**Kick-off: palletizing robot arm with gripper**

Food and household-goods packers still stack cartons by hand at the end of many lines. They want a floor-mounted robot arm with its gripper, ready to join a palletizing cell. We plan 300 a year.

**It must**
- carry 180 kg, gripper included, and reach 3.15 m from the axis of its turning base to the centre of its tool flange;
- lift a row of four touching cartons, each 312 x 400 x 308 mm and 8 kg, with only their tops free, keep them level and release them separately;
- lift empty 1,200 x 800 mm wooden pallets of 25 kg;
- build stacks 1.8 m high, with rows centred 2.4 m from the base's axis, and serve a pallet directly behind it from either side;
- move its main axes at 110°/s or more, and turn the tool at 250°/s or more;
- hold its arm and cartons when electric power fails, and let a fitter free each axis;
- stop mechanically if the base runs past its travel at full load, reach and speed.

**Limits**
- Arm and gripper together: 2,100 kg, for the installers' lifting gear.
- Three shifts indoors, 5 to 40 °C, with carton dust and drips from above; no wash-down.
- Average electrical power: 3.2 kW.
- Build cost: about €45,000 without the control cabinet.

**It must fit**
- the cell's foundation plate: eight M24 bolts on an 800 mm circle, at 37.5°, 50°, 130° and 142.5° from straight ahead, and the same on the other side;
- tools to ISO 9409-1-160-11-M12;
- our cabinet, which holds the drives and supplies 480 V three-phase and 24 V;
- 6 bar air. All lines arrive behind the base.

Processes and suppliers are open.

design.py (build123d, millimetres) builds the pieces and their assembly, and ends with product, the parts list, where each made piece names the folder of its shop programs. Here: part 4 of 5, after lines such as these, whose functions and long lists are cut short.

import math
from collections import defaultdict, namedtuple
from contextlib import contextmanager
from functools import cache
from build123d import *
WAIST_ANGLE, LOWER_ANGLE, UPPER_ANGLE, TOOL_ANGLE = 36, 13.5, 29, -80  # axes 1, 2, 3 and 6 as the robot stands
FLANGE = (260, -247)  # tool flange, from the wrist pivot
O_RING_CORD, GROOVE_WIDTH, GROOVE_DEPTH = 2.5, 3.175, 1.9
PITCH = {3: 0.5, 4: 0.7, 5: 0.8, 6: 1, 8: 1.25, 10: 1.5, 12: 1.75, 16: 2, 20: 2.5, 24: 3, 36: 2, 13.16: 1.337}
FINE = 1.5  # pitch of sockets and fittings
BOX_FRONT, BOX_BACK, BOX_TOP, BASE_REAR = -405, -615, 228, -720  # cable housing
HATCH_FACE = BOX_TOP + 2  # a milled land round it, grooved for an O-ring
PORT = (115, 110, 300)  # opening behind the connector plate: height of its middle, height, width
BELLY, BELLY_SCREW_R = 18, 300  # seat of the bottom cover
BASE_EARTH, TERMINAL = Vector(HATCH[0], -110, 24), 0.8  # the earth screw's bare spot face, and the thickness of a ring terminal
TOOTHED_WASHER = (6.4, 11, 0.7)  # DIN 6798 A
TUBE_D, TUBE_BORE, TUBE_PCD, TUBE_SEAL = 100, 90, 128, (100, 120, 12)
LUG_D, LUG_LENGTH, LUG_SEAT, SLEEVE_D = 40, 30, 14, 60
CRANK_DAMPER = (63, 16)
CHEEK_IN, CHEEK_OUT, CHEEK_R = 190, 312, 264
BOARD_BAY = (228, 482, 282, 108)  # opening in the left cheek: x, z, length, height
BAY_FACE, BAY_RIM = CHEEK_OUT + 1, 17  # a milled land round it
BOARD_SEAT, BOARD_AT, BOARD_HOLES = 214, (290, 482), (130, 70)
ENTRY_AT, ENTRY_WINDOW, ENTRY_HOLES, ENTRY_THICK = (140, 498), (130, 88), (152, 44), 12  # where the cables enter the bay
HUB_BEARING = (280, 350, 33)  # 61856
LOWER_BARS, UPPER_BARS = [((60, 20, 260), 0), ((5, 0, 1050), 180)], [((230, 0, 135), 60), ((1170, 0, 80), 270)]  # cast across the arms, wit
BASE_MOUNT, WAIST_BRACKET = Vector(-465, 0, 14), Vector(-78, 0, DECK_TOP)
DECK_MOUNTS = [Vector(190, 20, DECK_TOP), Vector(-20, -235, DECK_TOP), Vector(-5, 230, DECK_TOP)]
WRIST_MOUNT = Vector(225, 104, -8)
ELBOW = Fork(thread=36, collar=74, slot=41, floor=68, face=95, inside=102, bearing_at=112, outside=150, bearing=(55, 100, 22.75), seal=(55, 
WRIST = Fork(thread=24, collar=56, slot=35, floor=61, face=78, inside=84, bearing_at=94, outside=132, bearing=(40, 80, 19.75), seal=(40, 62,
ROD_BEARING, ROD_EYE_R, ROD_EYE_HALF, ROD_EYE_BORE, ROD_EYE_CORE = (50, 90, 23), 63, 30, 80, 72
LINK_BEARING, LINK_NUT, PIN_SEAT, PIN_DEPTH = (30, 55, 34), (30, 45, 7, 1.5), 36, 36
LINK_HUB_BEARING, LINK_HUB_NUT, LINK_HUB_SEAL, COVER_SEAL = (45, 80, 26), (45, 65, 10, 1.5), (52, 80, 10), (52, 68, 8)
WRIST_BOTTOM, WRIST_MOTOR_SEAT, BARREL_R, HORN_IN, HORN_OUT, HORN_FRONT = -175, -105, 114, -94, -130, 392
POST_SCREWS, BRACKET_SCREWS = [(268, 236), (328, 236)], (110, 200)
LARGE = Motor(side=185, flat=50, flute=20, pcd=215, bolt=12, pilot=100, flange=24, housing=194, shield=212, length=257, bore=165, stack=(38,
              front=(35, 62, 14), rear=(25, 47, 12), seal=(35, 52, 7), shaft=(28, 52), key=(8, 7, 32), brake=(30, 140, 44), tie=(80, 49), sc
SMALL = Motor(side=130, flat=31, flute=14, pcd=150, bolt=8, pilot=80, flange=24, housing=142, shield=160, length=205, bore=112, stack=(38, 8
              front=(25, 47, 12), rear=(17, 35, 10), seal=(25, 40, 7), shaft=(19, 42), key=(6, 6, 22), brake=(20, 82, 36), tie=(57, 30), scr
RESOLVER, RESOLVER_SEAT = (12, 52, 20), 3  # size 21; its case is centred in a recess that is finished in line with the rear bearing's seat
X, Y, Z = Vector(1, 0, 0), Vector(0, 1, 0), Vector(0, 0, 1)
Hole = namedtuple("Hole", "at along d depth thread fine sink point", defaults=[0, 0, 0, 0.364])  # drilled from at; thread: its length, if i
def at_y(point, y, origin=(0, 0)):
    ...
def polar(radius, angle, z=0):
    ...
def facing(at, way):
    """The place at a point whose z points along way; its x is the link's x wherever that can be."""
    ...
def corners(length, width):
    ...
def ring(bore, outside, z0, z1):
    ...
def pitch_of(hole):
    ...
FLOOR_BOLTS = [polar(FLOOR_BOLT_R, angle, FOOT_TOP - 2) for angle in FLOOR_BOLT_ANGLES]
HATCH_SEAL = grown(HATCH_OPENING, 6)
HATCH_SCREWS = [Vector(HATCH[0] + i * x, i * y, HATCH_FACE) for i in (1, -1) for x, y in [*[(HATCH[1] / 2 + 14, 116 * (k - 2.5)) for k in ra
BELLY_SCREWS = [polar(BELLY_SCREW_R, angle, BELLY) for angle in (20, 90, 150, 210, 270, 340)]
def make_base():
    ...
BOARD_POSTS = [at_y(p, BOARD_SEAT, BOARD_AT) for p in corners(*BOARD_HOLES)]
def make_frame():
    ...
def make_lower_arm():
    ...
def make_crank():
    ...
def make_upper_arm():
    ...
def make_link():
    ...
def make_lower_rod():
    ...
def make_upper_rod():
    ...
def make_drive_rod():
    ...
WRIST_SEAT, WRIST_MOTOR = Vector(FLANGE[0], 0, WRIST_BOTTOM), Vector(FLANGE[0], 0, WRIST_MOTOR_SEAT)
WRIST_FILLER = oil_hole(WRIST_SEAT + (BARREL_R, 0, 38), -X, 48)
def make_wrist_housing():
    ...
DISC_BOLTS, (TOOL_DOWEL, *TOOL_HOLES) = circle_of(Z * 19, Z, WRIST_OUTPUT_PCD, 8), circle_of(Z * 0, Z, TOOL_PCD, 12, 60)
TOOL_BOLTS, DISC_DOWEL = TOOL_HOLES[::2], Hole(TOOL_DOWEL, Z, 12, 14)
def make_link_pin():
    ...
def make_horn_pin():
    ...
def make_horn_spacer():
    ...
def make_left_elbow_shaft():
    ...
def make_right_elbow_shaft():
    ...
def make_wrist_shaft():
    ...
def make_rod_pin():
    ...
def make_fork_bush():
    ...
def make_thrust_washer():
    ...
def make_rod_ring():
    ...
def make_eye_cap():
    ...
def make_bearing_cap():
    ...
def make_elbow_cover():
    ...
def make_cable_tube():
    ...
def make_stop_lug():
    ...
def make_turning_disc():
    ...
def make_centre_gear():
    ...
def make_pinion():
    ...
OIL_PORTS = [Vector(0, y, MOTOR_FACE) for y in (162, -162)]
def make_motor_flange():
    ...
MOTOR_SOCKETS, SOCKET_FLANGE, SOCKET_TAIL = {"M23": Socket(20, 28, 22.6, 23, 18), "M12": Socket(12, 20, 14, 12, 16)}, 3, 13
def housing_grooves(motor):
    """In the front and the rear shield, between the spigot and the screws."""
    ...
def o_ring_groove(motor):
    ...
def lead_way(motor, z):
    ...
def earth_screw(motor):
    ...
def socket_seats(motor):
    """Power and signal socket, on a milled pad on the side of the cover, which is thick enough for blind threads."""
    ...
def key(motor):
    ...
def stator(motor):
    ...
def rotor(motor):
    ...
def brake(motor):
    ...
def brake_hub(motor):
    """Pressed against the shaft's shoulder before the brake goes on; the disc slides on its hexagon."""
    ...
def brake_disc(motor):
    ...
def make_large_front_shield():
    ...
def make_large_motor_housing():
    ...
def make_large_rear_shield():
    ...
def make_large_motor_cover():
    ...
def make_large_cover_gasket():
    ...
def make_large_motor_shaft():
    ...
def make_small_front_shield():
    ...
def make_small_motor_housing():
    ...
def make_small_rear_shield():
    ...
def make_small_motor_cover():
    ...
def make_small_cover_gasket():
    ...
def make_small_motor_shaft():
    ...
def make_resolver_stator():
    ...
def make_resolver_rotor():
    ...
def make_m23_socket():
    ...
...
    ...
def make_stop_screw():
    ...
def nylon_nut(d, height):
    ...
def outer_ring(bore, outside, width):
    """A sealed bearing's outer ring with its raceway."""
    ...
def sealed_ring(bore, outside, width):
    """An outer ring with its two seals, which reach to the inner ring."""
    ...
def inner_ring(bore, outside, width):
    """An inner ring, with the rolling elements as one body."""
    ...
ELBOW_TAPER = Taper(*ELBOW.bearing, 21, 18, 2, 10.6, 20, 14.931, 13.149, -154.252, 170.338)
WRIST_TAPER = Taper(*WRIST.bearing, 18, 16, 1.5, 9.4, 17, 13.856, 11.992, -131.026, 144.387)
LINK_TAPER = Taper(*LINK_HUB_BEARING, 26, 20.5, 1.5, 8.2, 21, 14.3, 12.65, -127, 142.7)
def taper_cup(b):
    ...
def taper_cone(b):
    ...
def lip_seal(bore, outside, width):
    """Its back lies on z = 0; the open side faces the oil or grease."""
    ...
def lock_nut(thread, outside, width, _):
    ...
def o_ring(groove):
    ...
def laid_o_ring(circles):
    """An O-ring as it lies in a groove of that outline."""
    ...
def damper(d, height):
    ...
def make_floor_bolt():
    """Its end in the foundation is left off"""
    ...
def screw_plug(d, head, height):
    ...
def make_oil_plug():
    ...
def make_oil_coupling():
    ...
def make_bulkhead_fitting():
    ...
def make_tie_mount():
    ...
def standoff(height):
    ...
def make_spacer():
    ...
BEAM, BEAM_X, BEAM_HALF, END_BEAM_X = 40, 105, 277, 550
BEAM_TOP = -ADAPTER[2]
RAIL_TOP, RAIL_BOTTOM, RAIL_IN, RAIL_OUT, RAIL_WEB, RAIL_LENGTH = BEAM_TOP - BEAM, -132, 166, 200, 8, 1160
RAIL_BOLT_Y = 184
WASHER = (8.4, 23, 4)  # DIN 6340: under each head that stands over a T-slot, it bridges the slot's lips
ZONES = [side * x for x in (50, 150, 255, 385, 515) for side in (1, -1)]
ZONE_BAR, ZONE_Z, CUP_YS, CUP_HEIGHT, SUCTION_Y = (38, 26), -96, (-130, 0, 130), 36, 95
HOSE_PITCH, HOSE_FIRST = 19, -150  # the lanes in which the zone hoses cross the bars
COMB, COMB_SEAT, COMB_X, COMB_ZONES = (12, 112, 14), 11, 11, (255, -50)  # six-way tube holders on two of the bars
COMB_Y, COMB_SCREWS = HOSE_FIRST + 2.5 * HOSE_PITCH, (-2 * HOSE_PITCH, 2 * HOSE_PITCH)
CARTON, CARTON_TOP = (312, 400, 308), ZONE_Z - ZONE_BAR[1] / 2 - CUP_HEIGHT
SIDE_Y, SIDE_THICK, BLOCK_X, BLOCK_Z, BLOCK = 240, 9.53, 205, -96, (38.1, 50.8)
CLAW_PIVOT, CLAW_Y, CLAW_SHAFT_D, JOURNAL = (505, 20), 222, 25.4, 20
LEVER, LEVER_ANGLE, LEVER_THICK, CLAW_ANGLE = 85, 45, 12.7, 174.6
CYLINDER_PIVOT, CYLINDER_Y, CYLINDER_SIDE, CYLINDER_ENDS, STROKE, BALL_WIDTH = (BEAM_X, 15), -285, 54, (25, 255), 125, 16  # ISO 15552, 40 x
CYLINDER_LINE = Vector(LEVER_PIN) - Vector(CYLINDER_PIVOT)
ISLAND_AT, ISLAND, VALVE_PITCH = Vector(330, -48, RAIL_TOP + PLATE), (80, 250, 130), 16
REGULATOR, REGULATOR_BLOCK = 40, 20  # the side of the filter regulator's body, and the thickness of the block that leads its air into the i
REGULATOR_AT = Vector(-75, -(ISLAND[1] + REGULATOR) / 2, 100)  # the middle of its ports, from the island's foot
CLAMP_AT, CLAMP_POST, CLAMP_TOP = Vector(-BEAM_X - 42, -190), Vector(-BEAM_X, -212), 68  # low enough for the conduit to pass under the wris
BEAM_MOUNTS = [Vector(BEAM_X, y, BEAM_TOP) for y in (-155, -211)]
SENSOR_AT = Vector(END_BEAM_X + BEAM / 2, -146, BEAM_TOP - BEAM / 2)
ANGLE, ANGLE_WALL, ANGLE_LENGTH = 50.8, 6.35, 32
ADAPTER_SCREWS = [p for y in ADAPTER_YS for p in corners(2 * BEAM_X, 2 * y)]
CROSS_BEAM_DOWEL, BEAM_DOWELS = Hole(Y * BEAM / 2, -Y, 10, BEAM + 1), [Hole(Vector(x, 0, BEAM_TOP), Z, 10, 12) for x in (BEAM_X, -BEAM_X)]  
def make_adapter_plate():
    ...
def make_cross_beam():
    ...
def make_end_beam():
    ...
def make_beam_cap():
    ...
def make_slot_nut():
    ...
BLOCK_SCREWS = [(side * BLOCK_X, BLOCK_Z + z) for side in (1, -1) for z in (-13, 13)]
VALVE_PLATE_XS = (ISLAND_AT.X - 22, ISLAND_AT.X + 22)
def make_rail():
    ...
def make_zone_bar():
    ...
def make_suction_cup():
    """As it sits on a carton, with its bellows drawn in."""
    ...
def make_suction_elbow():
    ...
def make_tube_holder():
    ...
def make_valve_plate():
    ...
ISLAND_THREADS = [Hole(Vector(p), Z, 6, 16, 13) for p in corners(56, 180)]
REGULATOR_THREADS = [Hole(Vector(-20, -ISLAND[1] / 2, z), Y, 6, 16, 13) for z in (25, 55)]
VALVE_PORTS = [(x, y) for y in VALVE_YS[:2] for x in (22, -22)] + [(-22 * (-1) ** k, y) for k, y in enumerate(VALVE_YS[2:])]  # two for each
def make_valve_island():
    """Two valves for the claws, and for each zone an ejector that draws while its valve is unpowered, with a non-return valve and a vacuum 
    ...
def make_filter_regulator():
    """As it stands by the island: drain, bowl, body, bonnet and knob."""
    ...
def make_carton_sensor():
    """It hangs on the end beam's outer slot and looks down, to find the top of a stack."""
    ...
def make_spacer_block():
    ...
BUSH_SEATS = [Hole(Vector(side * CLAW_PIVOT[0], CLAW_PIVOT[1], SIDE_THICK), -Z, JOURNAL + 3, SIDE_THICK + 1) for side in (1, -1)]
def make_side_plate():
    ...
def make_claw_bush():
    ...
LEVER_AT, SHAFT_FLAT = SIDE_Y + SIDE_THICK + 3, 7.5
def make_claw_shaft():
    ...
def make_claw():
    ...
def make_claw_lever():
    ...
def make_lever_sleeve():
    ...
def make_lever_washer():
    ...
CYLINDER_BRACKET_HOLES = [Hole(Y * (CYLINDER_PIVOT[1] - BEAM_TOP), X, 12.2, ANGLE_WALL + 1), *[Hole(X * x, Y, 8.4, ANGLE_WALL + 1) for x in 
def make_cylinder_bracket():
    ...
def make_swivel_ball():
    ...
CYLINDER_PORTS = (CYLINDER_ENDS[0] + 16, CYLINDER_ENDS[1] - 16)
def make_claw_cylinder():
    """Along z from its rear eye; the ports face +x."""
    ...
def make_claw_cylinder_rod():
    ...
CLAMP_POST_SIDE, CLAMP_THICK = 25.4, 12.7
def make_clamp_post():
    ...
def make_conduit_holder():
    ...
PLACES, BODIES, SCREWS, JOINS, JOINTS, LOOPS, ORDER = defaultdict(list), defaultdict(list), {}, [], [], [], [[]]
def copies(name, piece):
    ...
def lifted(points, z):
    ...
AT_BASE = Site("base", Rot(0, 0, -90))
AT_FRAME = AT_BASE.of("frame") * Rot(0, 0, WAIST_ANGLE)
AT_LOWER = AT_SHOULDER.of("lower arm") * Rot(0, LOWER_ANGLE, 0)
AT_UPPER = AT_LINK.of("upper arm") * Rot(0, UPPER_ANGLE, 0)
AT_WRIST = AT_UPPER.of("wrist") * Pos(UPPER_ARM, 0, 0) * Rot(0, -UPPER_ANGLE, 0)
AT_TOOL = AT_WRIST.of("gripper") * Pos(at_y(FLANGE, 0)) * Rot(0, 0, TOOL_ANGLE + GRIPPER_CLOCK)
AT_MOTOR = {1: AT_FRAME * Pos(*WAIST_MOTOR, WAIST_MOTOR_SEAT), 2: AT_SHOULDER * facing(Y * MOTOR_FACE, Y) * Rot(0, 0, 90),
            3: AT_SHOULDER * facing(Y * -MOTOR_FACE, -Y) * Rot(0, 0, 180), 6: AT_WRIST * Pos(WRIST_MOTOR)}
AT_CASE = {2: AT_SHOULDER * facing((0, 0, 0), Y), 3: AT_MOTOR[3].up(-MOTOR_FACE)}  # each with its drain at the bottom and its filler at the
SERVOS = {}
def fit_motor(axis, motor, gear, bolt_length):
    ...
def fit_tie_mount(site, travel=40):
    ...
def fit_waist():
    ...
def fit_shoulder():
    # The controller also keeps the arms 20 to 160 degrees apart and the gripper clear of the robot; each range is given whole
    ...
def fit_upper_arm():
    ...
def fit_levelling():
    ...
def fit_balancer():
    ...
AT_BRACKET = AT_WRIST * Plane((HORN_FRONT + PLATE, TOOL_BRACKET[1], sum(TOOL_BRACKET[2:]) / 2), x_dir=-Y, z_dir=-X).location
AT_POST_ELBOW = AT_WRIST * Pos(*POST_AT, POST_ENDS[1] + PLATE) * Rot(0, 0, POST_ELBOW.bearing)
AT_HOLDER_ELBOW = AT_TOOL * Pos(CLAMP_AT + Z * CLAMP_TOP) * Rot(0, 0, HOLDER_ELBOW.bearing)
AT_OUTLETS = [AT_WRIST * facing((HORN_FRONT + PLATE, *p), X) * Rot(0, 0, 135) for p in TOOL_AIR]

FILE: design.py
def fit_wrist():
    # With this gripper's conduit the controller keeps to 180 degrees each way; the range is the bare robot's
    AT_TOOL.joint("axis 6", AT_WRIST, Z, range=[-300 - TOOL_ANGLE, 300 - TOOL_ANGLE])
    case, output = AT_WRIST * Pos(WRIST_SEAT), AT_TOOL.up(WRIST_BOTTOM - FLANGE[1])
    with case.group("reducer 6", -Z):
        case.step([case.add("Wrist reducer case"), output.add("Wrist reducer output")])
        case.seal("Inner reducer O-ring", WRIST_GROOVE)
    AT_WRIST.each("Oil plug", [WRIST_FILLER.at], X)
    case.screws(8, 40, WRIST_CASE_BOLTS, -Z)
    AT_TOOL.put("Turning disc", -Z)
    AT_TOOL.screws(10, 30, DISC_BOLTS, -Z)
    fit_motor(6, SMALL, "Wrist reducer input", 35)
    fit_tie_mount(AT_WRIST * Pos(WRIST_MOUNT) * Rot(0, 0, 90))
    with AT_WRIST.group("hose post", Z, 200):
        strap = (AT_WRIST * facing(Y * (HORN_IN + STRAP), -Y)).put("Post strap")
        post = (AT_WRIST * Pos(POST_AT)).put("Hose post", -Y, weld=strap)
        (AT_WRIST * Pos(*POST_AT, POST_ENDS[1])).put("Post collar", weld=post)
        AT_POST_ELBOW.put("Post elbow")
    AT_WRIST.screws(8, 20, [at_y(p, HORN_IN + STRAP) for p in POST_SCREWS], Y, "Countersunk")
    AT_BRACKET.put("Tool bracket", -Z)
    AT_WRIST.screws(8, 16, [(HORN_FRONT + PLATE, -106, z) for z in BRACKET_SCREWS], X, "Button")
    AT_BRACKET.each("Tool connector", [on_bracket(*TOOL_SOCKET)], -Z)
    AT_BRACKET.screws(6, 16, [(*p, PLATE) for p in JUNCTION_SCREWS])
    AT_WRIST.step([site.add("Bulkhead fitting") for site in AT_OUTLETS], X)


AT_BAY = AT_FRAME * facing(at_y(BOARD_BAY[:2], BAY_FACE + COVER_GASKET + COVER), -Y)
AT_ENTRY = AT_FRAME * facing(at_y(ENTRY_AT, CHEEK_IN), -Y)
AT_PORT = AT_BASE * facing((BOX_BACK - COVER_GASKET - PLATE, 0, PORT[0]), X)
AT_BOARD = AT_FRAME * facing(at_y(BOARD_AT, BOARD_SEAT + STANDOFF), Y)
AT_RELEASE = (AT_BAY * Pos(RELEASE_AT)).down(COVER + RELEASE_STANDOFF + 1.6)


def fit_electrics():
    AT_BASE.each("Toothed washer", [BASE_EARTH + Z * TERMINAL], travel=220)
    AT_BASE.screws(6, 10, [BASE_EARTH + Z * (TERMINAL + TOOTHED_WASHER[2])], travel=220)
    AT_PORT.up(PLATE).gasket("Connector gasket", COVER_GASKET, -Z, 130)
    with AT_PORT.group("connector plate", -Z, 130):
        AT_PORT.put("Connector plate")
        AT_PORT.each("Bulkhead fitting", PORT_SOCKETS[3:], -Z)
    AT_PORT.screws(6, 20, [hole[:2] for hole in PORT_HOLES], -Z)
    for which, at in zip(PORT_SHELLS, PORT_SOCKETS):
        AT_BASE.lead((AT_PORT * Pos(at)).add(f"{which} socket"), X * 100, Z * 200)
        (AT_PORT * Pos(at)).put(f"{which} socket nut", -Z)
    AT_FRAME.each("Standoff", BOARD_POSTS, Y, 110)
    AT_BOARD.put("Measurement board", Z, 110)
    AT_BOARD.screws(3, 6, [(*p, 1.6) for p in corners(*BOARD_HOLES)], Z, "Button")
    AT_ENTRY.put("Entry grommet", Z, 30, press="Cable entry-1")
    AT_BAY.up(COVER).gasket("Bay gasket", COVER_GASKET, -Z)
    with AT_BAY.group("bay cover", -Z):
        posts = [Vector(RELEASE_AT) + p for p in RELEASE_HOLES]
        cover = AT_BAY.put("Bay cover")
        JOINS.extend([key_cap, cover, "snap"] for key_cap in AT_BAY.step([(AT_BAY * Pos(RELEASE_AT) * Pos(x, 0)).add("Key cap") for x in BUTTONS], -Z))
        AT_BAY.each("Spacer", lifted(posts, COVER))
        (AT_BAY * Pos(RELEASE_AT)).up(-GUARD_THICK).put("Button guard", -Z)
        AT_BAY.screws(3, 16, lifted(posts, -GUARD_THICK), -Z)
        AT_RELEASE.put("Brake release board", -Z)
        AT_RELEASE.screws(3, 6, RELEASE_HOLES, -Z, "Button")
        AT_BAY.step([(AT_BAY * Pos(BATTERY_AT)).down(COVER).add("Battery")])
        AT_BAY.screws(3, 8, [hole.at + BATTERY_AT for hole in BATTERY_THREADS], -Z)
    AT_BAY.screws(6, 16, [hole[:2] for hole in BAY_HOLES], -Z)
    AT_BASE.up(HATCH_FACE - GROOVE_DEPTH / 2).put("Hatch seal", Z, 30)
    AT_BASE.up(HATCH_FACE).put("Hatch cover", Z, 30)
    AT_BASE.screws(6, 12, lifted(HATCH_SCREWS, HATCH_FACE + COVER))
    AT_BASE.up(BELLY - COVER).put("Bottom cover", -Z)
    AT_BASE.screws(6, 12, lifted(BELLY_SCREWS, BELLY - COVER), -Z)
    for p in sorted(FLOOR_BOLTS, key=X.dot):
        AT_BASE.lead((AT_BASE * Pos(p)).add("Floor bolt"), Z * 90, X * 60, Y * 2 * p.Y)


def fit_gripper_frame():
    tool, flat = AT_TOOL, Rot(90, 0, 0)
    (tool * facing((0, 0, 0), X)).put("Rail")
    tool.step([(tool * Pos(x, 0, ZONE_Z) * flat).add("Zone bar") for x in ZONES], -Y)
    tool.step([(tool * Rot(0, 0, 180) * facing((0, 0, 0), X)).add("Rail")], -Y)
    for side in (1, -1):
        tool.screws(10, 25, [(x, side * (RAIL_IN + RAIL_WEB), ZONE_Z) for x in ZONES], Y * side, "Button")
    tool.step([(tool * Pos(x, y, ZONE_Z - ZONE_BAR[1] / 2)).add("Suction cup") for x in ZONES for y in CUP_YS], -Z)
    tool.step([(tool * Pos(x, SUCTION_Y, ZONE_Z + ZONE_BAR[1] / 2) * Rot(0, 0, 180)).add("Suction elbow") for x in ZONES])
    for x in COMB_ZONES:
        comb = tool * Pos(x + COMB_X, COMB_Y, ZONE_Z + ZONE_BAR[1] / 2)
        comb.put("Tube holder")
        comb.screws(4, 25, [(0, y, COMB[2]) for y in COMB_SCREWS])
    for piece, x in (("Cross beam", BEAM_X), ("End beam", END_BEAM_X)):
        tool.step([(tool * Pos(side * x, 0, BEAM_TOP - BEAM / 2) * flat).add(piece) for side in (1, -1)])
    for p in BEAM_MOUNTS:
        (tool * Pos(p)).put("Slot nut", -Y, 150)
        fit_tie_mount(tool * Pos(p) * Rot(0, 0, 90))
    for beam, x in enumerate((BEAM_X, -BEAM_X), 1):
        for side in (1, -1):
            (tool * facing((x, side * BEAM_HALF, BEAM_TOP - BEAM / 2), Y * side)).put("Beam cap", press=f"Cross beam-{beam}")
        bracket = tool * facing((x, -BEAM_HALF, BEAM_TOP), X)
        bracket.put("Cylinder bracket", Y)
        bracket.slot_screws(65, [hole.at - Y * BEAM for hole in CYLINDER_BRACKET_HOLES[1:]], -Y, "Button")
        bracket.each("Nut M8", [hole.at + Y * ANGLE_WALL for hole in CYLINDER_BRACKET_HOLES[1:]], Y)
    tool.up(BEAM_TOP).slot_screws(55, corners(2 * BEAM_X, 2 * RAIL_BOLT_Y) + corners(2 * END_BEAM_X, 2 * RAIL_BOLT_Y))
    sensor = tool * facing(SENSOR_AT, X)
    (sensor * Rot(0, 0, 90)).put("Slot nut", Y)
    sensor.put("Carton sensor")
    sensor.screws(6, 25, [Z * 16])
    with tool.group("valve island"):
        (tool * Pos(ISLAND_AT.X, 0, RAIL_TOP)).put("Valve plate")
        (tool * Pos(ISLAND_AT)).put("Valve island")
        (tool * Pos(ISLAND_AT)).screws(6, 16, lifted([hole.at for hole in ISLAND_THREADS], -PLATE), -Z)
    tool.screws(8, 16, [(x, side * RAIL_BOLT_Y, ISLAND_AT.Z) for x in VALVE_PLATE_XS for side in (1, -1)], Z, "Button")
    (tool * Pos(ISLAND_AT)).put("Filter regulator", -Y)
    (tool * Pos(ISLAND_AT)).screws(6, 30, [hole.at - Y * REGULATOR_BLOCK for hole in REGULATOR_THREADS], -Y)
    (tool * Pos(CLAMP_POST)).put("Clamp post")
    tool.up(RAIL_TOP).slot_screws(60, [CLAMP_POST], -Z)
    (tool * Pos(CLAMP_AT)).up(CLAMP_TOP - CLAMP_THICK).put("Conduit holder")
    tool.up(CLAMP_TOP).screws(8, 25, [CLAMP_POST])
    AT_HOLDER_ELBOW.put("Holder elbow")


def mirrored(angle, side):
    """The turn about y that gives an angle in the gripper's side view, on its front or rear half."""
    return Rot(0, -angle if side > 0 else angle - 180, 0)


CLAWS = {"front": 1, "rear": -1}
CYLINDER_ANGLE = math.degrees(math.atan2(CYLINDER_LINE.Y, CYLINDER_LINE.X))
AT_CYLINDER = {end: AT_TOOL.of(f"{end} cylinder") * Pos(side * CYLINDER_PIVOT[0], CYLINDER_Y, CYLINDER_PIVOT[1]) * mirrored(CYLINDER_ANGLE, side)
               * Plane((0, 0, 0), x_dir=Z * side, z_dir=X).location for end, side in CLAWS.items()}


def fit_claws():
    tool = AT_TOOL
    pivots = {end: tool.of(f"{end} claw") * Pos(side * CLAW_PIVOT[0], 0, CLAW_PIVOT[1]) for end, side in CLAWS.items()}
    levers = {end: pivots[end] * mirrored(LEVER_ANGLE, side) * facing((0, 0, 0), -Y) for end, side in CLAWS.items()}
    for flank, turn in (("left", 180), ("right", 0)):
        wall = tool * Rot(0, 0, turn) * facing((0, 0, 0), -Y)
        wall.each("Spacer block", [(x, BLOCK_Z, RAIL_IN + RAIL_WEB) for x in (BLOCK_X, -BLOCK_X)])
        with wall.group(f"{flank} side plate"):
            plate = wall.up(SIDE_Y).put("Side plate")
            for seat in BUSH_SEATS:
                (wall * Pos(seat.at.X, seat.at.Y, SIDE_Y)).put("Claw bush", -Z, press=plate)
        wall.screws(8, 85, [(*p, SIDE_Y + SIDE_THICK) for p in BLOCK_SCREWS])
        for end, side in CLAWS.items() if flank == "left" else ():
            with tool.group(f"{end} claw", -Y):
                shaft = levers[end].put("Claw shaft")
                for way in (Y, -Y):
                    claw = (pivots[end] * mirrored(CLAW_ANGLE, side) * facing(way * CLAW_Y, Y * -side)).up(-SIDE_THICK / 2)
                    JOINS.append([*tool.step([claw.add("Claw")], way), shaft, "weld"])
    for end, side in CLAWS.items():
        lever, cylinder = levers[end].up(LEVER_AT), AT_CYLINDER[end]
        rod, pin = cylinder.of(f"{end} cylinder rod"), lever * Pos(LEVER, 0, -CYLINDER_Y - LEVER_AT)
        lever.put("Claw lever")
        lever.up(LEVER_THICK).put("Lever washer")
        lever.screws(8, 16, [Z * (LEVER_THICK + COVER)], Z, "Button")
        heel = tool * facing((side * CYLINDER_PIVOT[0], CYLINDER_Y, CYLINDER_PIVOT[1]), -Y)
        pin.down(-BALL_WIDTH / 2).put("Lever sleeve", -Z)
        tool.step([cylinder.add("Claw cylinder"), rod.add("Claw cylinder rod"), heel.add("Swivel ball"), pin.add("Swivel ball")], -Y)
        pin.screws(12, 40, [Z * BALL_WIDTH / 2])
        heel.screws(12, 40, [Z * BALL_WIDTH / 2])
        heel.down(-BALL_WIDTH / 2 - ANGLE_WALL).put("Nut M12", Z, 20)
        cylinder.joint(f"{end} cylinder", tool)
        rod.joint(f"{end} claws", cylinder, Z, "slide", range=[-STROKE, 0])
        pivots[end].joint(f"{end} claw shaft", tool)
        pin.loop(rod, Z)


def fit_gripper():
    with AT_TOOL.group("adapter", -Z):
        plate = AT_TOOL.put("Adapter plate")
        (AT_TOOL * Pos(TOOL_DOWEL)).up(-12).put("Tool dowel", press=plate)
        for hole in BEAM_DOWELS:
            (AT_TOOL * Pos(hole.at)).down(hole.depth).put("Beam dowel", press=plate)
    AT_TOOL.screws(12, 35, lifted(TOOL_BOLTS, BEAM_TOP), -Z)
    with AT_TOOL.group("gripper", -Z, 300):
        fit_gripper_frame()
        fit_claws()
    AT_TOOL.up(RAIL_TOP).slot_screws(60, ADAPTER_SCREWS, -Z)
    for k in range(4):
        (AT_TOOL * Pos((k - 1.5) * CARTON[0], 0, CARTON_TOP)).put("Carton", -Z)


for stage in (fit_waist, fit_shoulder, fit_upper_arm, fit_levelling, fit_balancer, fit_wrist, fit_electrics, fit_gripper):
    stage()


# ---- Electrics. The controller and its drives stand in a cabinet of their own; all lines end at the base's connector plate.
# Motor power, 480 V three-phase from one drive an axis: M40 socket to each motor's M23 socket, 16.5 A (45 A peak) on axes 1 to 3, 5 A on axis 6.
# The M23 inserts are 5 + PE: U on 1, V on 2, W on 6, and earth on the leading contact in the third place.
# Earth: M40 contacts 13 to 16, by a core of each motor cable, to a screw in that motor; contact 17, by a wire as thick as the phases, to a screw in the base.
# +24V, 0.1 A, from the controller: M23 socket to J1 of the measurement board, which has the fuse and switching regulators for 12 and 5 V.
# A 10.8 V battery on J6 feeds only the turn counters, under 0.1 mA.
# Resolvers, 7 V at 10 kHz, and each winding's thermistor: read by the measurement board on J2 to J5, and reported by RS-422 on J1.
# Brakes, 24 V, 1.1 A each: lifted by the controller's BRK line, or by a guarded button on the brake release board from 24VB, both fused in the cabinet.
# Each pair of a motor's signal cable, the brake's too, has its own screen; all screens go by SCREEN to the cabinet's earth, those of the motor cables by their plugs' shells.
# The stop button is on the controller: it cuts the drives and BRK, each coil discharges into its suppressor, and the springs close the brakes within 50 ms.
# Gripper, 24 V, 0.7 A and CANopen: five-pin M12 socket to the tool connector, and on through the conduit to the valve island, which ends the bus and reports ten vacuum switches and the carton sensor.
# Air, 6 bar: two hoses the same way; one feeds the island's ejector for each zone, the other, through a filter regulator, its valve for each claw cylinder.
CORE_COLOURS = ["white", "brown", "green", "yellow", "grey", "pink", "blue", "red", "black", "violet", "orange", "tan"]
PHASES = list(enumerate(zip("UVW", ("brown", "black", "grey")), 1))
POWER_PINS = {"U": 1, "V": 2, "PE": 3, "W": 6}
BUS_CORES = [("DRAIN", "grey", 0), ("24VT", "red", 0.7), ("0VT", "black", 0.7), ("CANH", "white", 0.1), ("CANL", "blue", 0.1)]  # M12 pins 1 to 5, CiA 303-1
BUNDLE_LIFT = 29  # from a tie mount's foot to the middle of its bundle


def plug(site, copy, by, at, out, **ways):
    """An end of a harness; soldered and potted ends are made after threading."""
    return {"on": copy, "by": by, "at": site.point(at), **{word: site.way(way) for word, way in {"out": out, **ways}.items()},
            **({"fitted_in_place": True} if by in ("solder", "mould") else {})}


def tie(site, copy, at, along, how="tie"):
    return {how: copy, "at": site.point(at), "along": site.way(along)}


def via(site, *points):
    return [site.point(p) for p in points]


def cable(kind, d, start, end, nets):
    cores = [[net, str(k + 1), str(k + 1), CORE_COLOURS[k], 1.1 if "B" in net else 0.1] for k, net in enumerate(nets)]
    return {"kind": kind + " screened robot cable", "d": d, "from": start, "to": end, "cores": cores}


def power_cable(k, axis):
    cores = [[f"{phase}{axis}", str(3 * k + pin), str(POWER_PINS[phase]), colour, 5 if axis == 6 else 16.5] for pin, (phase, colour) in PHASES]
    return {"kind": f"4x{0.75 if axis == 6 else 4} screened robot cable, grey", "d": 7.4 if axis == 6 else 11.9, "from": "mains", "to": f"power {axis}",
            "cores": [*cores, ["PE", str(13 + k), str(POWER_PINS["PE"]), "green-yellow", 0]]}


def bus_cable(start, end):
    """A twisted pair for the supply, one of 120 ohms for the data, and the screen's drain wire."""
    return {"kind": "5x0.34 twisted-pair CAN bus screened robot cable", "d": 6.7, "from": start, "to": end,
            "cores": [[net, str(pin), str(pin), colour, amps] for pin, (net, colour, amps) in enumerate(BUS_CORES, 1)]}


def hose(d, start, end):
    return {"kind": f"blue PU hose {d}x{round(0.7 * d)}", "d": d, "from": start, "to": end}


def motor_leads(axis):
    """The leads of winding, brake and resolver, through the rear shield to the sockets in the cover."""
    at, servo, motor = AT_MOTOR[axis], SERVOS[axis], SMALL if axis == 6 else LARGE
    (power, signal), way = socket_seats(motor), lambda x, z: lead_way(motor, z) + X * x
    loop = lambda side: [way(side * 2.4, motor.housing - 8), way(side * 2.4, motor.shield), (side * 8, motor.side / 2 - 42, motor.shield + 30), (side * 28, motor.side / 2 - 42, motor.shield + 28)]
    lengths, size, amps = ((175, 150, 105, 100, 170), 0.75, 5) if motor is SMALL else ((200, 160, 130, 122, 185), 2.5, 16.5)
    yield {"name": f"Winding {axis}", "after": servo.earth, "runs": [["winding", lengths[0], *via(at, *loop(-1)), "socket"], ["earth", lengths[3], "socket"]],
           "ends": {"winding": plug(at, servo.stator, "lead", way(-6, motor.stack[1] + 9), Z, row=X), "socket": plug(at, servo.power, "solder", power - Y * SOCKET_TAIL, -Y, row=Z),
                    "earth": plug(at, servo.earth, "ring M4", earth_screw(motor), Y, row=Z)},
           "wires": [*[[f"{phase}{axis}", f"winding.{pin}", f"socket.{POWER_PINS[phase]}", f"{size} mm2 {colour} PTFE", amps] for pin, (phase, colour) in PHASES],
                     ["PE", "earth.1", f"socket.{POWER_PINS['PE']}", f"{size} mm2 green-yellow PTFE"]]}
    leads = (("brake", plug(at, servo.brake, "lead", polar(motor.brake[1] / 2, 75, motor.housing - 28), polar(1, 105, 1.5), row=X), (6, 12), [lengths[1], *via(at, *loop(1))], 0, 1.1),
             ("resolver", plug(at, servo.resolver, "lead", (RESOLVER[1] / 2, 0, motor.shield + 14), X, row=Y), (1, 2, 3, 7, 8, 9), [lengths[2]], 3, 0.05),
             ("thermistor", plug(at, servo.stator, "lead", way(6, motor.stack[1] + 9), Z, row=X), (4, 10), [lengths[4], *via(at, *[Vector(p) + Y * 3 for p in loop(1)])], -3, 0.01))
    for unit, start, pins, run, row, amps in leads:
        socket = {**plug(at, servo.signal, "solder", signal + (row, -SOCKET_TAIL), -Y, row=Z), "pitch": 1.4}
        yield {"name": f"{unit.capitalize()} {axis}", "after": servo.resolver, "ends": {unit: start, "socket": socket}, "runs": [[unit, *run, "socket"]],
               "wires": [[MOTOR_NETS[axis][pin - 1], f"{unit}.{k}", f"socket.{pin}", f"AWG26 {CORE_COLOURS[pin - 1]} PTFE", amps] for k, pin in enumerate(pins, 1)]}


def arm_harness():
    """Made and tested whole on the bench: every end is crimped, and each plug passes the holes on its way."""
    ends = {name: {**plug(AT_PORT, "Connector plate-1", by, (*at, PLATE + PORT_SHELLS[which][2]), Z), "drawn": f"{which} socket-1"}
            for at, which, name, by in zip(PORT_SOCKETS, PORT_SHELLS, ("mains", "control", "bus"), ("M40 17", "M23 12", "M12 5"))}
    ends |= {f"air {k}": plug(AT_PORT, f"Bulkhead fitting-{k + 2}", "fitting", (*at, 18), Z) for k, at in enumerate(PORT_SOCKETS[3:], 1)}
    ends |= {f"J{k}": {"board": "Measurement board-1", "ref": f"J{k}", "keyed": "numbered sleeves"} for k in range(1, 6)}
    for axis, servo in SERVOS.items():
        power, signal = socket_seats(SMALL if axis == 6 else LARGE)
        bent = {} if axis == 3 else {"exit": Z if axis == 6 else -Z}
        ends[f"power {axis}"] = plug(AT_MOTOR[axis], servo.power, "M23 6", power + Y * MOTOR_SOCKETS["M23"].height, Y, **bent)
        ends[f"signal {axis}"] = plug(AT_MOTOR[axis], servo.signal, "M12 12", signal + Y * MOTOR_SOCKETS["M12"].height, Y, **bent)
    ends["tool"] = plug(AT_WRIST, "Tool connector-1", "ferrule", (HORN_FRONT + PLATE - 12, *TOOL_SOCKET), -X)
    ends |= {f"outlet {k}": plug(AT_WRIST, f"Bulkhead fitting-{k}", "fitting", (HORN_FRONT + PLATE - 18, *at), -X) for k, at in enumerate(TOOL_AIR, 1)}
    ends["earth"] = plug(AT_BASE, "Cap screw M6x10-1", "ring M6", BASE_EARTH, Y, row=Z)
    holds = {**{f"entry {k}": {**tie(AT_ENTRY, "Entry grommet-1", (0, y, ENTRY_THICK / 2), Z, "by"), "after": "Entry grommet-1"} for k, y in enumerate(ENTRY_CABLES, 1)},
             "base": tie(AT_BASE, "Tie mount-1", BASE_MOUNT + Z * BUNDLE_LIFT, X), "waist": tie(AT_FRAME, "Waist bracket-1", (-3, 0, 480), Z),
             "deck": tie(AT_FRAME, "Tie mount-2", DECK_MOUNTS[0] + Z * 25, X), "right": tie(AT_FRAME, "Tie mount-3", DECK_MOUNTS[1] + Z * 19, -Y),
             "left": tie(AT_FRAME, "Tie mount-4", DECK_MOUNTS[2] + Z * 24, Y), "wrist": tie(AT_WRIST, "Tie mount-5", WRIST_MOUNT + Z * 25, X),
             **{name: tie(arm * Pos(at) * Rot(0, angle, 0), copy, (side * 19, 0, 30), Z) for name, arm, copy, (at, angle), side in (
                 ("lower 0", AT_LOWER, "Lower arm-1", LOWER_BARS[0], 1), ("lower 1", AT_LOWER, "Lower arm-1", LOWER_BARS[1], -1),
                 ("upper 0", AT_UPPER, "Upper arm-1", UPPER_BARS[0], -1), ("upper 1", AT_UPPER, "Upper arm-1", UPPER_BARS[1], -1))}}
    trunk = [["waist", 275, *via(AT_FRAME, (62, 6, 545), (125, 14, 505)), "deck"],
             ["deck", 705, *via(AT_FRAME, (330, 20, 600), (370, 20, 850)), "lower 0"], ["lower 0", 740, "lower 1"], ["lower 1", 640, *via(AT_UPPER, (20, 0, 20)), "upper 0"],
             ["upper 0", 935, *via(AT_UPPER, (400, 0, 205), (700, 0, 145)), "upper 1"], ["upper 1", 520, *via(AT_WRIST, (10, 0, 0), (110, 45, 0)), "wrist"]]
    runs = [*[{"via": run, "cover": "braid"} for run in trunk], ["mains", 150, "base"], ["control", 166, "base"], ["bus", 188, "base"], ["air 1", 172, "base"], ["air 2", 192, "base"], ["mains", 200, "earth"],
            # Unbraided, each cable twists by itself, and the half coil round axis 1 opens and closes with the turn
            ["base", 1450, *via(AT_BASE, (-250, -55, 44), (-70, -190, 44), (120, -150, 44), (165, 0, 48), (70, 70, 75), (0, 10, 150), (0, 0, 230)), "waist"],
            ["waist", 320, *via(AT_FRAME, (-4, 70, 552), (-5, 150, 490)), "left"],
            ["waist", 335, *via(AT_FRAME, (-5, -66, 543), (-14, -150, 495)), "right"],
            ["waist", 315, *via(AT_FRAME, (55, 35, 565), (125, 100, 545)), "entry 1"],
            ["entry 2", 290, *via(AT_FRAME, (75, 110, 496), (5, 160, 470)), "left"],
            ["entry 3", 285, *via(AT_FRAME, (75, 110, 480), (5, 160, 458)), "left"],
            ["entry 4", 475, *via(AT_FRAME, (100, 40, 452), (30, -120, 452)), "right"],
            ["entry 5", 230, *via(AT_FRAME, (118, 100, 470), (128, 38, 468)), "deck"],
            *[[f"entry {k}", length, *via(AT_ENTRY, (45, y, -88)), f"J{k}"] for k, (y, length) in enumerate(zip(ENTRY_CABLES, (225, 205, 205, 205, 200)), 1)],
            ["left", 345, *via(AT_FRAME, (-55, 312, 478), (-128, 318, 520)), "power 1"], ["left", 315, *via(AT_FRAME, (-45, 300, 480), (-100, 306, 525)), "signal 1"],
            ["left", 630, *via(AT_FRAME, (0, 320, 530), (45, 350, 700), (135, 410, 800)), "power 2"], ["left", 605, *via(AT_FRAME, (12, 320, 530), (60, 350, 680), (145, 410, 772)), "signal 2"],
            ["right", 570, *via(AT_FRAME, (150, -440, 500)), "power 3"], ["right", 560, *via(AT_FRAME, (120, -440, 500)), "signal 3"],
            ["wrist", 445, *via(AT_WRIST, (368, 122, 90), (308, 122, 185)), "power 6"], ["wrist", 350, *via(AT_WRIST, (362, 102, 85), (322, 100, 150)), "signal 6"],
            ["wrist", 330, *via(AT_WRIST, (335, 85, 90), (325, 35, 170)), "tool"], ["wrist", 250, *via(AT_WRIST, (330, 88, 60), (335, 55, 112)), "outlet 1"],
            ["wrist", 200, *via(AT_WRIST, (330, 68, 42)), "outlet 2"]]
    cables = [*[power_cable(k, axis) for k, axis in enumerate(AXES)], cable("12x0.25 twisted-pair", SIGNAL_D, "control", "J1", CONTROL_NETS), bus_cable("bus", "tool"),
              *[cable("12x0.25 twisted-pair, each pair", SIGNAL_D, f"J{k}", f"signal {axis}", MOTOR_NETS[axis]) for k, axis in enumerate(AXES, 2)], *[hose(10, f"air {k}", f"outlet {k}") for k in (1, 2)]]
    return {"name": "Arm", "after": "Measurement board-1", "ends": ends, "holds": holds, "runs": runs, "cables": cables,
            "wires": [["PE", "mains.17", "earth.1", "4 mm2 green-yellow"]]}


def bay_harnesses():
    board = lambda ref: {"board": "Measurement board-1", "ref": ref}
    lead = plug(AT_BAY * Pos(BATTERY_AT), "Battery-1", "lead", (0, -BATTERY_SIZE[1] / 2, COVER + 9), -Y, row=X)
    return [{"name": "Brake link", "after": "Bay gasket-1", "ends": {"J7": board("J7"), "release": {"board": "Brake release board-1", "ref": "J1"}},
             "runs": [["J7", 190, *via(AT_FRAME, (295, 265, 480), (312, 285, 440)), "release"]],
             "wires": [[net, f"J7.{pin}", f"release.{pin}", "AWG22 " + CORE_COLOURS[pin], 2 if net == "BRK" else 1.1] for pin, net in enumerate(RELEASE_NETS, 1)]},
            {"name": "Battery lead", "after": "Bay gasket-1", "ends": {"J6": board("J6"), "battery": lead}, "runs": [["J6", 330, *via(AT_FRAME, (300, 265, 425), (160, 285, 440)), "battery"]],
             "wires": [["VBAT", "J6.1", "battery.1", "AWG24 red", 0.1], ["GND", "J6.2", "battery.2", "AWG24 black", 0.1]]}]


AT_ISLAND = AT_TOOL * Pos(ISLAND_AT)
HOSE_DROP = 440  # where the zone hoses go down into the frame


def dress_harness():
    ends = {f"air {k}": plug(site, f"Bulkhead fitting-{k}", "fitting", (0, 26, 21), Y) for k, site in enumerate(AT_OUTLETS, 1)}
    ends["inlet 1"] = plug(AT_ISLAND, "Filter regulator-1", "fitting", REGULATOR_AT - X * REGULATOR / 2, -X)
    ends["inlet 2"] = plug(AT_ISLAND, "Valve island-1", "fitting", (-ISLAND[0] / 2, -90, 50), -X)
    ends["tool"] = plug(AT_WRIST, "Tool connector-1", "mould", (HORN_FRONT + 34, TOOL_SOCKET[0] - 39, TOOL_SOCKET[1]), -Y)
    ends["node"] = plug(AT_ISLAND, "Valve island-1", "M12 5", (-ISLAND[0] / 2, -103, 80), -X)
    holds = {"merge": {"at": AT_WRIST.point((425, -105, -45)), "along": AT_WRIST.way((-0.1, -0.6, -0.8))},
             "post": tie(AT_POST_ELBOW * elbow_mouth(POST_ELBOW), "Post elbow-1", Z * 0, Z, "by"),
             "holder": tie(AT_HOLDER_ELBOW * elbow_mouth(HOLDER_ELBOW), "Holder elbow-1", Z * 0, -Z, "by"), "beam": tie(AT_TOOL, "Tie mount-6", BEAM_MOUNTS[0] + Z * 24, X)}
    runs = [["air 1", 200, "merge"], ["air 2", 160, "merge"], ["tool", 275, *via(AT_WRIST, (426, -95, 120), (426, -85, 10)), "merge"],
            {"via": ["merge", 990, *via(AT_WRIST, (425, -125, -100), (400, -60, -95), (345, -60, -20), (320, -72, 80), (298, HORN_IN - 10, 200), (*POST_AT, 340), (*POST_AT, POST_ENDS[1])), "post"], "cover": "sleeve"},
            {"via": ["post", 1680, *via(AT_WRIST, (600, -230, 620), (780, -400, 280), (560, -380, 10)), "holder"], "cover": "conduit 30"},
            {"via": ["holder", 345, *via(AT_TOOL, CLAMP_AT + Z * CLAMP_TOP, (-60, -165, 8)), "beam"], "cover": "sleeve"}, ["beam", 155, "inlet 1"], ["beam", 195, "inlet 2"], ["beam", 155, "node"]]
    return {"name": "Gripper dress", "ends": ends, "holds": holds, "runs": runs, "cables": [bus_cable("tool", "node"), *[hose(12, f"air {k}", f"inlet {k}") for k in (1, 2)]]}


def single_run(name, start, end, stations, line, slack=0):
    """One hose or cable through points and holds; each free length is that of a fair curve."""
    holds, run, points, heading = {}, ["a"], [start["at"]], start["out"]
    for station in [*stations, {"at": end["at"], "along": -Vector(end["out"])}]:
        if isinstance(station, list):
            points.append(station)
            continue
        way = Edge.make_spline([Vector(p) for p in (*points, station["at"])], [Vector(heading), Vector(station["along"])], scale=False)
        run += [round(way.length + slack), *points[1:], f"hold {len(holds) + 1}" if "by" in station else "b"]
        holds |= {run[-1]: station} if "by" in station else {}
        points, heading = [station["at"]], station["along"]
    return {"name": name, "ends": {"a": start, "b": end}, "holds": holds, "runs": [run], "cables": [line]}

def valve_hoses():
    ports = [(ISLAND_AT + Vector(*p, ISLAND[2]), plug(AT_ISLAND, "Valve island-1", "fitting", (*p, ISLAND[2]), Z)) for p in VALVE_PORTS]
    front, rear = [[plug(AT_CYLINDER[end], f"Claw cylinder-{k}", "fitting", out * 7 + (CYLINDER_SIDE / 2 + 9, 0, z), out) for z in CYLINDER_PORTS] for k, end, out in ((1, "front", -Y), (2, "rear", -Z))]
    yield single_run("Front claws in", ports[0][1], front[1], via(AT_TOOL, (348, -160, 120)), hose(6, "a", "b"))
    yield single_run("Front claws out", ports[1][1], front[0], via(AT_TOOL, (270, -150, 108), (175, -210, 60)), hose(6, "a", "b"))
    yield {"name": "Rear claws", "ends": {"out": ports[2][1], "in": ports[3][1], "heel": rear[0], "head": rear[1]}, "holds": {"beam": tie(AT_TOOL, "Tie mount-7", BEAM_MOUNTS[1] + Z * 14, -X)},
           "runs": [["out", 375, *via(AT_TOOL, (300, -125, 135)), "beam"], ["in", 320, *via(AT_TOOL, (265, -120, 115)), "beam"], ["beam", 262, "heel"], ["beam", 458, *via(AT_TOOL, (-120, -262, 55)), "head"]],
           "cables": [hose(6, "out", "heel"), hose(6, "in", "head")]}
    for k, ((at, valve), x) in enumerate(zip(ports[4:], sorted(ZONES))):
        port, lane = plug(AT_TOOL, f"Suction elbow-{ZONES.index(x) + 1}", "fitting", (x, SUCTION_Y - 40, RAIL_TOP - 1), -Y), HOSE_FIRST + k * HOSE_PITCH if x < ISLAND_AT.X else 8
        points = [((at.X + HOSE_DROP) / 2, at.Y, 196 - (at.X - ISLAND_AT.X) / 2), (HOSE_DROP, at.Y, 110), (HOSE_DROP, lane, -10)]
        if x > ISLAND_AT.X:
            points[-1] = ((HOSE_DROP + x) / 2 + 12, lane, -25)
        holds = [tie(AT_TOOL, f"Tube holder-{n}", (u + COMB_X, lane, ZONE_Z + ZONE_BAR[1] / 2 + COMB_SEAT), -X, "by") for n, u in enumerate(COMB_ZONES, 1) if u > x + 120]
        yield single_run(f"Zone hose {k + 1}", valve, port, via(AT_TOOL, *points) + holds, hose(10, "a", "b"))


def sensor_lead():
    node = plug(AT_ISLAND, "Valve island-1", "M8 3", (ISLAND[0] / 2, -103, 80), X)
    sensor = plug(AT_TOOL, "Carton sensor-1", "mould", SENSOR_AT + (8, 0, 12), Z)
    return single_run("Sensor lead", node, sensor, via(AT_TOOL, (520, -144, 66)), {"kind": "sensor cable", "d": 4, "from": "a", "to": "b", "amps": 0.05}, -26)


def cap_strap(axis):
    """The cord that keeps an oil coupling's dust cap."""
    at = AT_CASE[axis] * Pos(OIL_PORTS[0])
    return {"d": 4, "finish": "black rubber", "through": [[at.body, at.point(p), at.way(way)] for p, way in (((0, 13, 8), Y), ((0, 58, 38), Z), ((0, 15, 68), -Y))]}


HARNESSES = [*[harness for axis in AXES for harness in motor_leads(axis)], arm_harness(), *bay_harnesses(), dress_harness(), *valve_hoses(), sensor_lead()]


IRON, STEEL, STRONG_STEEL, SHEET_STEEL, ALLOY_STEEL, GEAR_STEEL = "ductile iron", "mild steel S235", "structural steel S355", "steel DC01", "alloy steel 42CrMo4", "nitriding steel 31CrMoV9"
ALUMINIUM, EXTRUSION, CAST_ALUMINIUM, ACETAL, NITRILE = "aluminium 6061-T6", "aluminium 6063-T6", "aluminium A356", "acetal (POM)", "rubber NBR"
WHITE, GREY, BLACK, BRIGHT, ANODISED, RUBBER = "white paint", "grey paint", "black paint", "steel", "aluminium", "black rubber"
WAIST_UNIT = "hollow cycloidal reducer with main bearing, seal, drain plug and stop lug, 35.6:1, 4900 Nm, 12250 Nm peak (RV-500C class)"
SHOULDER_UNIT = "cycloidal reducer with main bearing and seal, 171:1, 4900 Nm, 12250 Nm peak (RV-500N class)"
WRIST_UNIT = "cycloidal reducer with main bearing, seal and drain plug, 81:1, 600 Nm, 1500 Nm peak (RV-60N class)"
LARGE_KIT, SMALL_KIT = "frameless servo motor 165 x 90, 33 Nm 16.5 A, 90 Nm peak, 480 V, with PTC thermistors", "frameless servo motor 112 x 46, 8.5 Nm 5 A, 23 Nm peak, 480 V, with PTC thermistors"
LARGE_BRAKE, SMALL_BRAKE = "spring-applied holding brake 60 Nm, 24 V 26 W", "spring-applied holding brake 12 Nm, 24 V 14 W"
PAINTED_OVER = ("Cap screw M12x40", "Cap screw M12x70", "Cap screw M6x40")
PAYLOAD = 180  # kg, with the gripper
RESOLVER_KIT = "frameless resolver, size 21, 7 V"
ISLAND_UNIT = "valve island 24 V with CANopen node and bus terminator: two 5/2 valves, and ten normally open vacuum ejectors, each with non-return valve, vacuum switch and blow-off"
CYLINDER_UNIT = "air cylinder ISO 15552, 40 x 125, 6 bar, with swivel eyes and flow controls"


def made(folder, material, finish, **more):
    return {"folder": folder, "material": material, "finish": finish, **more}


def bought(name, finish=BRIGHT, grams=0, material="steel", **more):
    return {"bought": name, "finish": finish, "material": material, **({"grams": grams} if grams else {}), **more}


def thread(male, d, pitch, start, end):
    return {"male": male, "d": d, "pitch": pitch, "from": list(start), "to": list(end)}


def tapped(holes):
    return [thread(False, hole.d, pitch_of(hole), hole.at, hole.at + hole.along * hole.thread) for hole in holes if isinstance(hole, Hole) and hole.thread]


def stud(d, length, fine=0):
    return [thread(True, d, fine or PITCH[d], Z * 0, Z * -length)]


def turned_threads(piece):
    return [thread(True, d, pitch, Z * start, Z * end) for d, pitch, start, end in piece.threads]


def rings(piece, name, sizes):
    return {f"{piece} {which} ring": bought(name + ", %g x %g x %g" % sizes) for which in ("outer", "inner")}


def seal(sizes):
    return bought("radial shaft seal %g x %g x %g" % sizes, RUBBER, material=NITRILE)


def ring_for(groove):
    return {"bought": f"ORING {groove.d - O_RING_CORD}x{O_RING_CORD}", "material": NITRILE}


def port_socket(which, name, grams):
    d, outside, _ = PORT_SHELLS[which]
    return {f"{which} socket": bought(name + ", for rear mounting", "nickel", grams, "brass", threads=stud(d, outside, FINE)),
            f"{which} socket nut": bought(f"panel nut M{d}", "nickel", material="brass", threads=[thread(False, d, FINE, Z * 0, Z * -5)])}


def slotted_nut(name, sizes):
    d, _, width, pitch = sizes
    return bought(f"lock nut {name}", threads=[thread(False, d, pitch, Z * 0, Z * width)])


if __name__ == "__main__":
    assembly = Compound(children=[
        *copies("Base", make_base()),  # Base
        *copies("Frame", make_frame()),  # Frame
        *copies("Lower arm", make_lower_arm()),  # Lower arm
        *copies("Crank", make_crank()),  # Crank
        *copies("Upper arm", make_upper_arm()),  # Upper arm
        *copies("Link", make_link()),  # Link
        *copies("Lower rod", make_lower_rod()),  # Lower rod
        *copies("Upper rod", make_upper_rod()),  # Upper rod
        *copies("Drive rod", make_drive_rod()),  # Drive rod
        *copies("Wrist housing", make_wrist_housing()),  # Wrist housing
        *copies("Motor flange", make_motor_flange()),  # Motor flange
        *copies("Balancer eye", make_balancer_eye()),  # Balancer eye
        *copies("Link pin", make_link_pin()),  # Link pin
        *copies("Horn pin", make_horn_pin()),  # Horn pin
        *copies("Horn spacer", make_horn_spacer()),  # Horn spacer
        *copies("Left elbow shaft", make_left_elbow_shaft()),  # Left elbow shaft
        *copies("Right elbow shaft", make_right_elbow_shaft()),  # Right elbow shaft
        *copies("Wrist shaft", make_wrist_shaft()),  # Wrist shaft
        *copies("Rod pin", make_rod_pin()),  # Rod pin
        *copies("Fork bush", make_fork_bush()),  # Fork bush
        *copies("Stop lug", make_stop_lug()),  # Stop lug
        *copies("Centre gear", make_centre_gear()),  # Centre gear
        *copies("Pinion", make_pinion()),  # Pinion
        *copies("Turning disc", make_turning_disc()),  # Turning disc
        *copies("Cable tube", make_cable_tube()),  # Cable tube
        *copies("Thrust washer", make_thrust_washer()),  # Thrust washer
        *copies("Rod ring", make_rod_ring()),  # Rod ring
        *copies("Eye cap", make_eye_cap()),  # Eye cap
        *copies("Bearing cap", make_bearing_cap()),  # Bearing cap
        *copies("Elbow cover", make_elbow_cover()),  # Elbow cover
        *copies("Balancer can", make_balancer_can()),  # Balancer can
        *copies("Balancer head", make_balancer_head()),  # Balancer head
        *copies("Balancer foot", make_balancer_foot()),  # Balancer foot
        *copies("Piston", make_piston()),  # Piston
        *copies("Spring guide", make_spring_guide()),  # Spring guide
        *copies("Balancer rod", make_balancer_rod()),  # Balancer rod
        *copies("Outer spring", make_outer_spring()),  # Outer spring
        *copies("Inner spring", make_inner_spring()),  # Inner spring
        *copies("Large front shield", make_large_front_shield()),  # Large front shield
        *copies("Large motor housing", make_large_motor_housing()),  # Large motor housing
        *copies("Large rear shield", make_large_rear_shield()),  # Large rear shield
        *copies("Large motor cover", make_large_motor_cover()),  # Large motor cover
        *copies("Large cover gasket", make_large_cover_gasket()),  # Large cover gasket
        *copies("Large motor shaft", make_large_motor_shaft()),  # Large motor shaft
        *copies("Small front shield", make_small_front_shield()),  # Small front shield
        *copies("Small motor housing", make_small_motor_housing()),  # Small motor housing
        *copies("Small rear shield", make_small_rear_shield()),  # Small rear shield
        *copies("Small motor cover", make_small_motor_cover()),  # Small motor cover
        *copies("Small cover gasket", make_small_cover_gasket()),  # Small cover gasket
        *copies("Small motor shaft", make_small_motor_shaft()),  # Small motor shaft
        *copies("Bottom cover", make_bottom_cover()),  # Bottom cover
        *copies("Hatch cover", make_hatch_cover()),  # Hatch cover
        *copies("Bay cover", make_bay_cover()),  # Bay cover
        *copies("Button guard", make_button_guard()),  # Button guard
        *copies("Connector plate", make_connector_plate()),  # Connector plate
        *copies("Connector gasket", make_connector_gasket()),  # Connector gasket
        *copies("Bay gasket", make_bay_gasket()),  # Bay gasket
        *copies("Waist bracket", make_waist_bracket()),  # Waist bracket
        *copies("Stop pin", make_stop_pin()),  # Stop pin
        *copies("Measurement board", make_measurement_board()),  # Measurement board
        *copies("Brake release board", make_brake_release_board()),  # Brake release board
        *copies("Post strap", make_post_strap()),  # Post strap
        *copies("Hose post", make_hose_post()),  # Hose post
        *copies("Post collar", make_post_collar()),  # Post collar
        *copies("Tool bracket", make_tool_bracket()),  # Tool bracket
        *copies("Adapter plate", make_adapter_plate()),  # Adapter plate
        *copies("Valve plate", make_valve_plate()),  # Valve plate
        *copies("Spacer block", make_spacer_block()),  # Spacer block
        *copies("Side plate", make_side_plate()),  # Side plate
        *copies("Cylinder bracket", make_cylinder_bracket()),  # Cylinder bracket
        *copies("Cross beam", make_cross_beam()),  # Cross beam
        *copies("Rail", make_rail()),  # Rail
        *copies("Zone bar", make_zone_bar()),  # Zone bar
        *copies("End beam", make_end_beam()),  # End beam
        *copies("Clamp post", make_clamp_post()),  # Clamp post
        *copies("Conduit holder", make_conduit_holder()),  # Conduit holder
        *copies("Claw lever", make_claw_lever()),  # Claw lever
        *copies("Claw shaft", make_claw_shaft()),  # Claw shaft
        *copies("Claw", make_claw()),  # Claw
        *copies("Lever washer", make_lever_washer()),  # Lever washer
        *copies("Lever sleeve", make_lever_sleeve()),  # Lever sleeve
        *copies("Waist reducer case", make_waist_reducer_case()),  # Waist reducer case
        *copies("Waist reducer output", make_waist_reducer_output()),  # Waist reducer output
        *copies("Waist reducer input", make_waist_reducer_input()),  # Waist reducer input
        *copies("Shoulder reducer case", make_shoulder_reducer_case()),  # Shoulder reducer case
        *copies("Shoulder reducer output", make_shoulder_reducer_output()),  # Shoulder reducer output
        *copies("Shoulder reducer input", make_shoulder_reducer_input()),  # Shoulder reducer input
        *copies("Wrist reducer case", make_wrist_reducer_case()),  # Wrist reducer case
        *copies("Wrist reducer output", make_wrist_reducer_output()),  # Wrist reducer output
        *copies("Wrist reducer input", make_wrist_reducer_input()),  # Wrist reducer input
        *copies("Large stator", stator(LARGE)),  # Large stator
        *copies("Large rotor", rotor(LARGE)),  # Large rotor
        *copies("Large brake", brake(LARGE)),  # Large brake
        *copies("Large brake disc", brake_disc(LARGE)),  # Large brake disc
        *copies("Large brake hub", brake_hub(LARGE)),  # Large brake hub
        *copies("Large key", key(LARGE)),  # Large key
        *copies("Large O-ring", o_ring(o_ring_groove(LARGE))),  # Large O-ring
        *copies("Large housing O-ring", o_ring(housing_grooves(LARGE)[0])),  # Large housing O-ring
        *copies("Large shaft seal", lip_seal(*LARGE.seal)),  # Large shaft seal
        *copies("Small stator", stator(SMALL)),  # Small stator
        *copies("Small rotor", rotor(SMALL)),  # Small rotor
        *copies("Small brake", brake(SMALL)),  # Small brake
        *copies("Small brake disc", brake_disc(SMALL)),  # Small brake disc
        *copies("Small brake hub", brake_hub(SMALL)),  # Small brake hub
        *copies("Small key", key(SMALL)),  # Small key
        *copies("Small O-ring", o_ring(o_ring_groove(SMALL))),  # Small O-ring
        *copies("Small housing O-ring", o_ring(housing_grooves(SMALL)[0])),  # Small housing O-ring
        *copies("Small shaft seal", lip_seal(*SMALL.seal)),  # Small shaft seal
        *copies("Large front bearing outer ring", outer_ring(*LARGE.front)),  # Large front bearing outer ring
        *copies("Large front bearing inner ring", inner_ring(*LARGE.front)),  # Large front bearing inner ring
        *copies("Large rear bearing outer ring", outer_ring(*LARGE.rear)),  # Large rear bearing outer ring
        *copies("Large rear bearing inner ring", inner_ring(*LARGE.rear)),  # Large rear bearing inner ring
        *copies("Small front bearing outer ring", outer_ring(*SMALL.front)),  # Small front bearing outer ring
        *copies("Small front bearing inner ring", inner_ring(*SMALL.front)),  # Small front bearing inner ring
        *copies("Small rear bearing outer ring", outer_ring(*SMALL.rear)),  # Small rear bearing outer ring
        *copies("Small rear bearing inner ring", inner_ring(*SMALL.rear)),  # Small rear bearing inner ring
        *copies("Hub bearing outer ring", sealed_ring(*HUB_BEARING)),  # Hub bearing outer ring
        *copies("Hub bearing inner ring", inner_ring(*HUB_BEARING)),  # Hub bearing inner ring
        *copies("Rod bearing outer ring", outer_ring(*ROD_BEARING)),  # Rod bearing outer ring
        *copies("Rod bearing inner ring", inner_ring(*ROD_BEARING)),  # Rod bearing inner ring
        *copies("Link bearing outer ring", outer_ring(*LINK_BEARING)),  # Link bearing outer ring
        *copies("Link bearing inner ring", inner_ring(*LINK_BEARING)),  # Link bearing inner ring
        *copies("Elbow bearing outer ring", taper_cup(ELBOW_TAPER)),  # Elbow bearing outer ring
        *copies("Elbow bearing inner ring", taper_cone(ELBOW_TAPER)),  # Elbow bearing inner ring
        *copies("Pivot bearing outer ring", taper_cup(WRIST_TAPER)),  # Pivot bearing outer ring
        *copies("Pivot bearing inner ring", taper_cone(WRIST_TAPER)),  # Pivot bearing inner ring
        *copies("Link hub bearing outer ring", taper_cup(LINK_TAPER)),  # Link hub bearing outer ring
        *copies("Link hub bearing inner ring", taper_cone(LINK_TAPER)),  # Link hub bearing inner ring
        *copies("Resolver stator", make_resolver_stator()),  # Resolver stator
        *copies("Resolver rotor", make_resolver_rotor()),  # Resolver rotor
        *copies("Elbow seal", lip_seal(*ELBOW.seal)),  # Elbow seal
        *copies("Pivot seal", lip_seal(*WRIST.seal)),  # Pivot seal
        *copies("Cover seal", lip_seal(*COVER_SEAL)),  # Cover seal
        *copies("Link hub seal", lip_seal(*LINK_HUB_SEAL)),  # Link hub seal
        *copies("Tube seal", lip_seal(*TUBE_SEAL)),  # Tube seal
        *copies("Elbow nut", lock_nut(*ELBOW.nut)),  # Elbow nut
        *copies("Pivot nut", lock_nut(*WRIST.nut)),  # Pivot nut
        *copies("Link nut", lock_nut(*LINK_NUT)),  # Link nut
        *copies("Link hub nut", lock_nut(*LINK_HUB_NUT)),  # Link hub nut
        *copies("Guide band", make_guide_band()),  # Guide band
        *copies("Guide bush", make_guide_bush()),  # Guide bush
        *copies("Claw bush", make_claw_bush()),  # Claw bush
        *copies("Rear damper", damper(50, 50)),  # Rear damper
        *copies("Crank damper", damper(*CRANK_DAMPER)),  # Crank damper
        *copies("Breather", make_breather()),  # Breather
        *copies("Lug sleeve", ring(LUG_D - 1, SLEEVE_D, 0, LUG_LENGTH)),  # Lug sleeve
        *copies("Stop screw", make_stop_screw()),  # Stop screw
        *copies("Case O-ring", o_ring(CASE_GROOVE)),  # Case O-ring
        *copies("Inner reducer O-ring", o_ring(OUTPUT_GROOVES["Inner"])),  # Inner reducer O-ring
        *copies("Outer reducer O-ring", o_ring(OUTPUT_GROOVES["Outer"])),  # Outer reducer O-ring
        *copies("Deck seal", laid_o_ring(DECK_SEAL)),  # Deck seal
        *copies("Hatch seal", laid_o_ring(HATCH_SEAL)),  # Hatch seal
        *copies("Cable entry", make_cable_entry()),  # Cable entry
        *copies("Entry grommet", make_entry_grommet()),  # Entry grommet
        *copies("Key cap", make_key_cap()),  # Key cap
        *copies("Floor bolt", make_floor_bolt()),  # Floor bolt
        *copies("Oil plug", make_oil_plug()),  # Oil plug
        *copies("Core plug", screw_plug(24, 54, 28)),  # Core plug
        *copies("Oil coupling", make_oil_coupling()),  # Oil coupling
        *copies("M23 socket", make_m23_socket()),  # M23 socket
        *copies("M12 socket", make_m12_socket()),  # M12 socket
        *copies("Power socket", rear_socket(*PORT_SHELLS["Power"])),  # Power socket
        *copies("Power socket nut", socket_nut(*PORT_SHELLS["Power"])),  # Power socket nut
        *copies("Signal socket", rear_socket(*PORT_SHELLS["Signal"])),  # Signal socket
        *copies("Signal socket nut", socket_nut(*PORT_SHELLS["Signal"])),  # Signal socket nut
        *copies("Bus socket", rear_socket(*PORT_SHELLS["Bus"])),  # Bus socket
        *copies("Bus socket nut", socket_nut(*PORT_SHELLS["Bus"])),  # Bus socket nut
        *copies("Tool connector", make_tool_connector()),  # Tool connector
        *copies("Bulkhead fitting", make_bulkhead_fitting()),  # Bulkhead fitting
        *copies("Battery", make_battery()),  # Battery
        *copies("Post elbow", conduit_elbow(POST_ELBOW)),  # Post elbow
        *copies("Holder elbow", conduit_elbow(HOLDER_ELBOW)),  # Holder elbow
        *copies("Tie mount", make_tie_mount()),  # Tie mount
        *copies("Standoff", standoff(STANDOFF)),  # Standoff
        *copies("Spacer", make_spacer()),  # Spacer
        *copies("Suction cup", make_suction_cup()),  # Suction cup
        *copies("Suction elbow", make_suction_elbow()),  # Suction elbow
        *copies("Tube holder", make_tube_holder()),  # Tube holder
        *copies("Valve island", make_valve_island()),  # Valve island
        *copies("Filter regulator", make_filter_regulator()),  # Filter regulator
        *copies("Carton sensor", make_carton_sensor()),  # Carton sensor
        *copies("Claw cylinder", make_claw_cylinder()),  # Claw cylinder
        *copies("Claw cylinder rod", make_claw_cylinder_rod()),  # Claw cylinder rod
        *copies("Swivel ball", make_swivel_ball()),  # Swivel ball
        *copies("Slot nut", make_slot_nut()),  # Slot nut
        *copies("Beam cap", make_beam_cap()),  # Beam cap
        *copies("Pinion washer", ring(8.4, 40, 0, 3)),  # Pinion washer
        *copies("Frame dowel", ring(0, 12, 0, 30)),  # Frame dowel
        *copies("Tool dowel", ring(0, 12, 0, 24)),  # Tool dowel
        *copies("Beam dowel", ring(0, 10, 0, 40)),  # Beam dowel
        *copies("Slot washer", ring(*WASHER[:2], 0, WASHER[2])),  # Slot washer
        *copies("Toothed washer", ring(*TOOTHED_WASHER[:2], 0, TOOTHED_WASHER[2])),  # Toothed washer
        *copies("Stud", ring(0, 20, -60, 0)),  # Stud
        *copies("Nut M8", nylon_nut(8, 6.8)),  # Nut M8
        *copies("Nut M12", nylon_nut(12, 10.8)),  # Nut M12
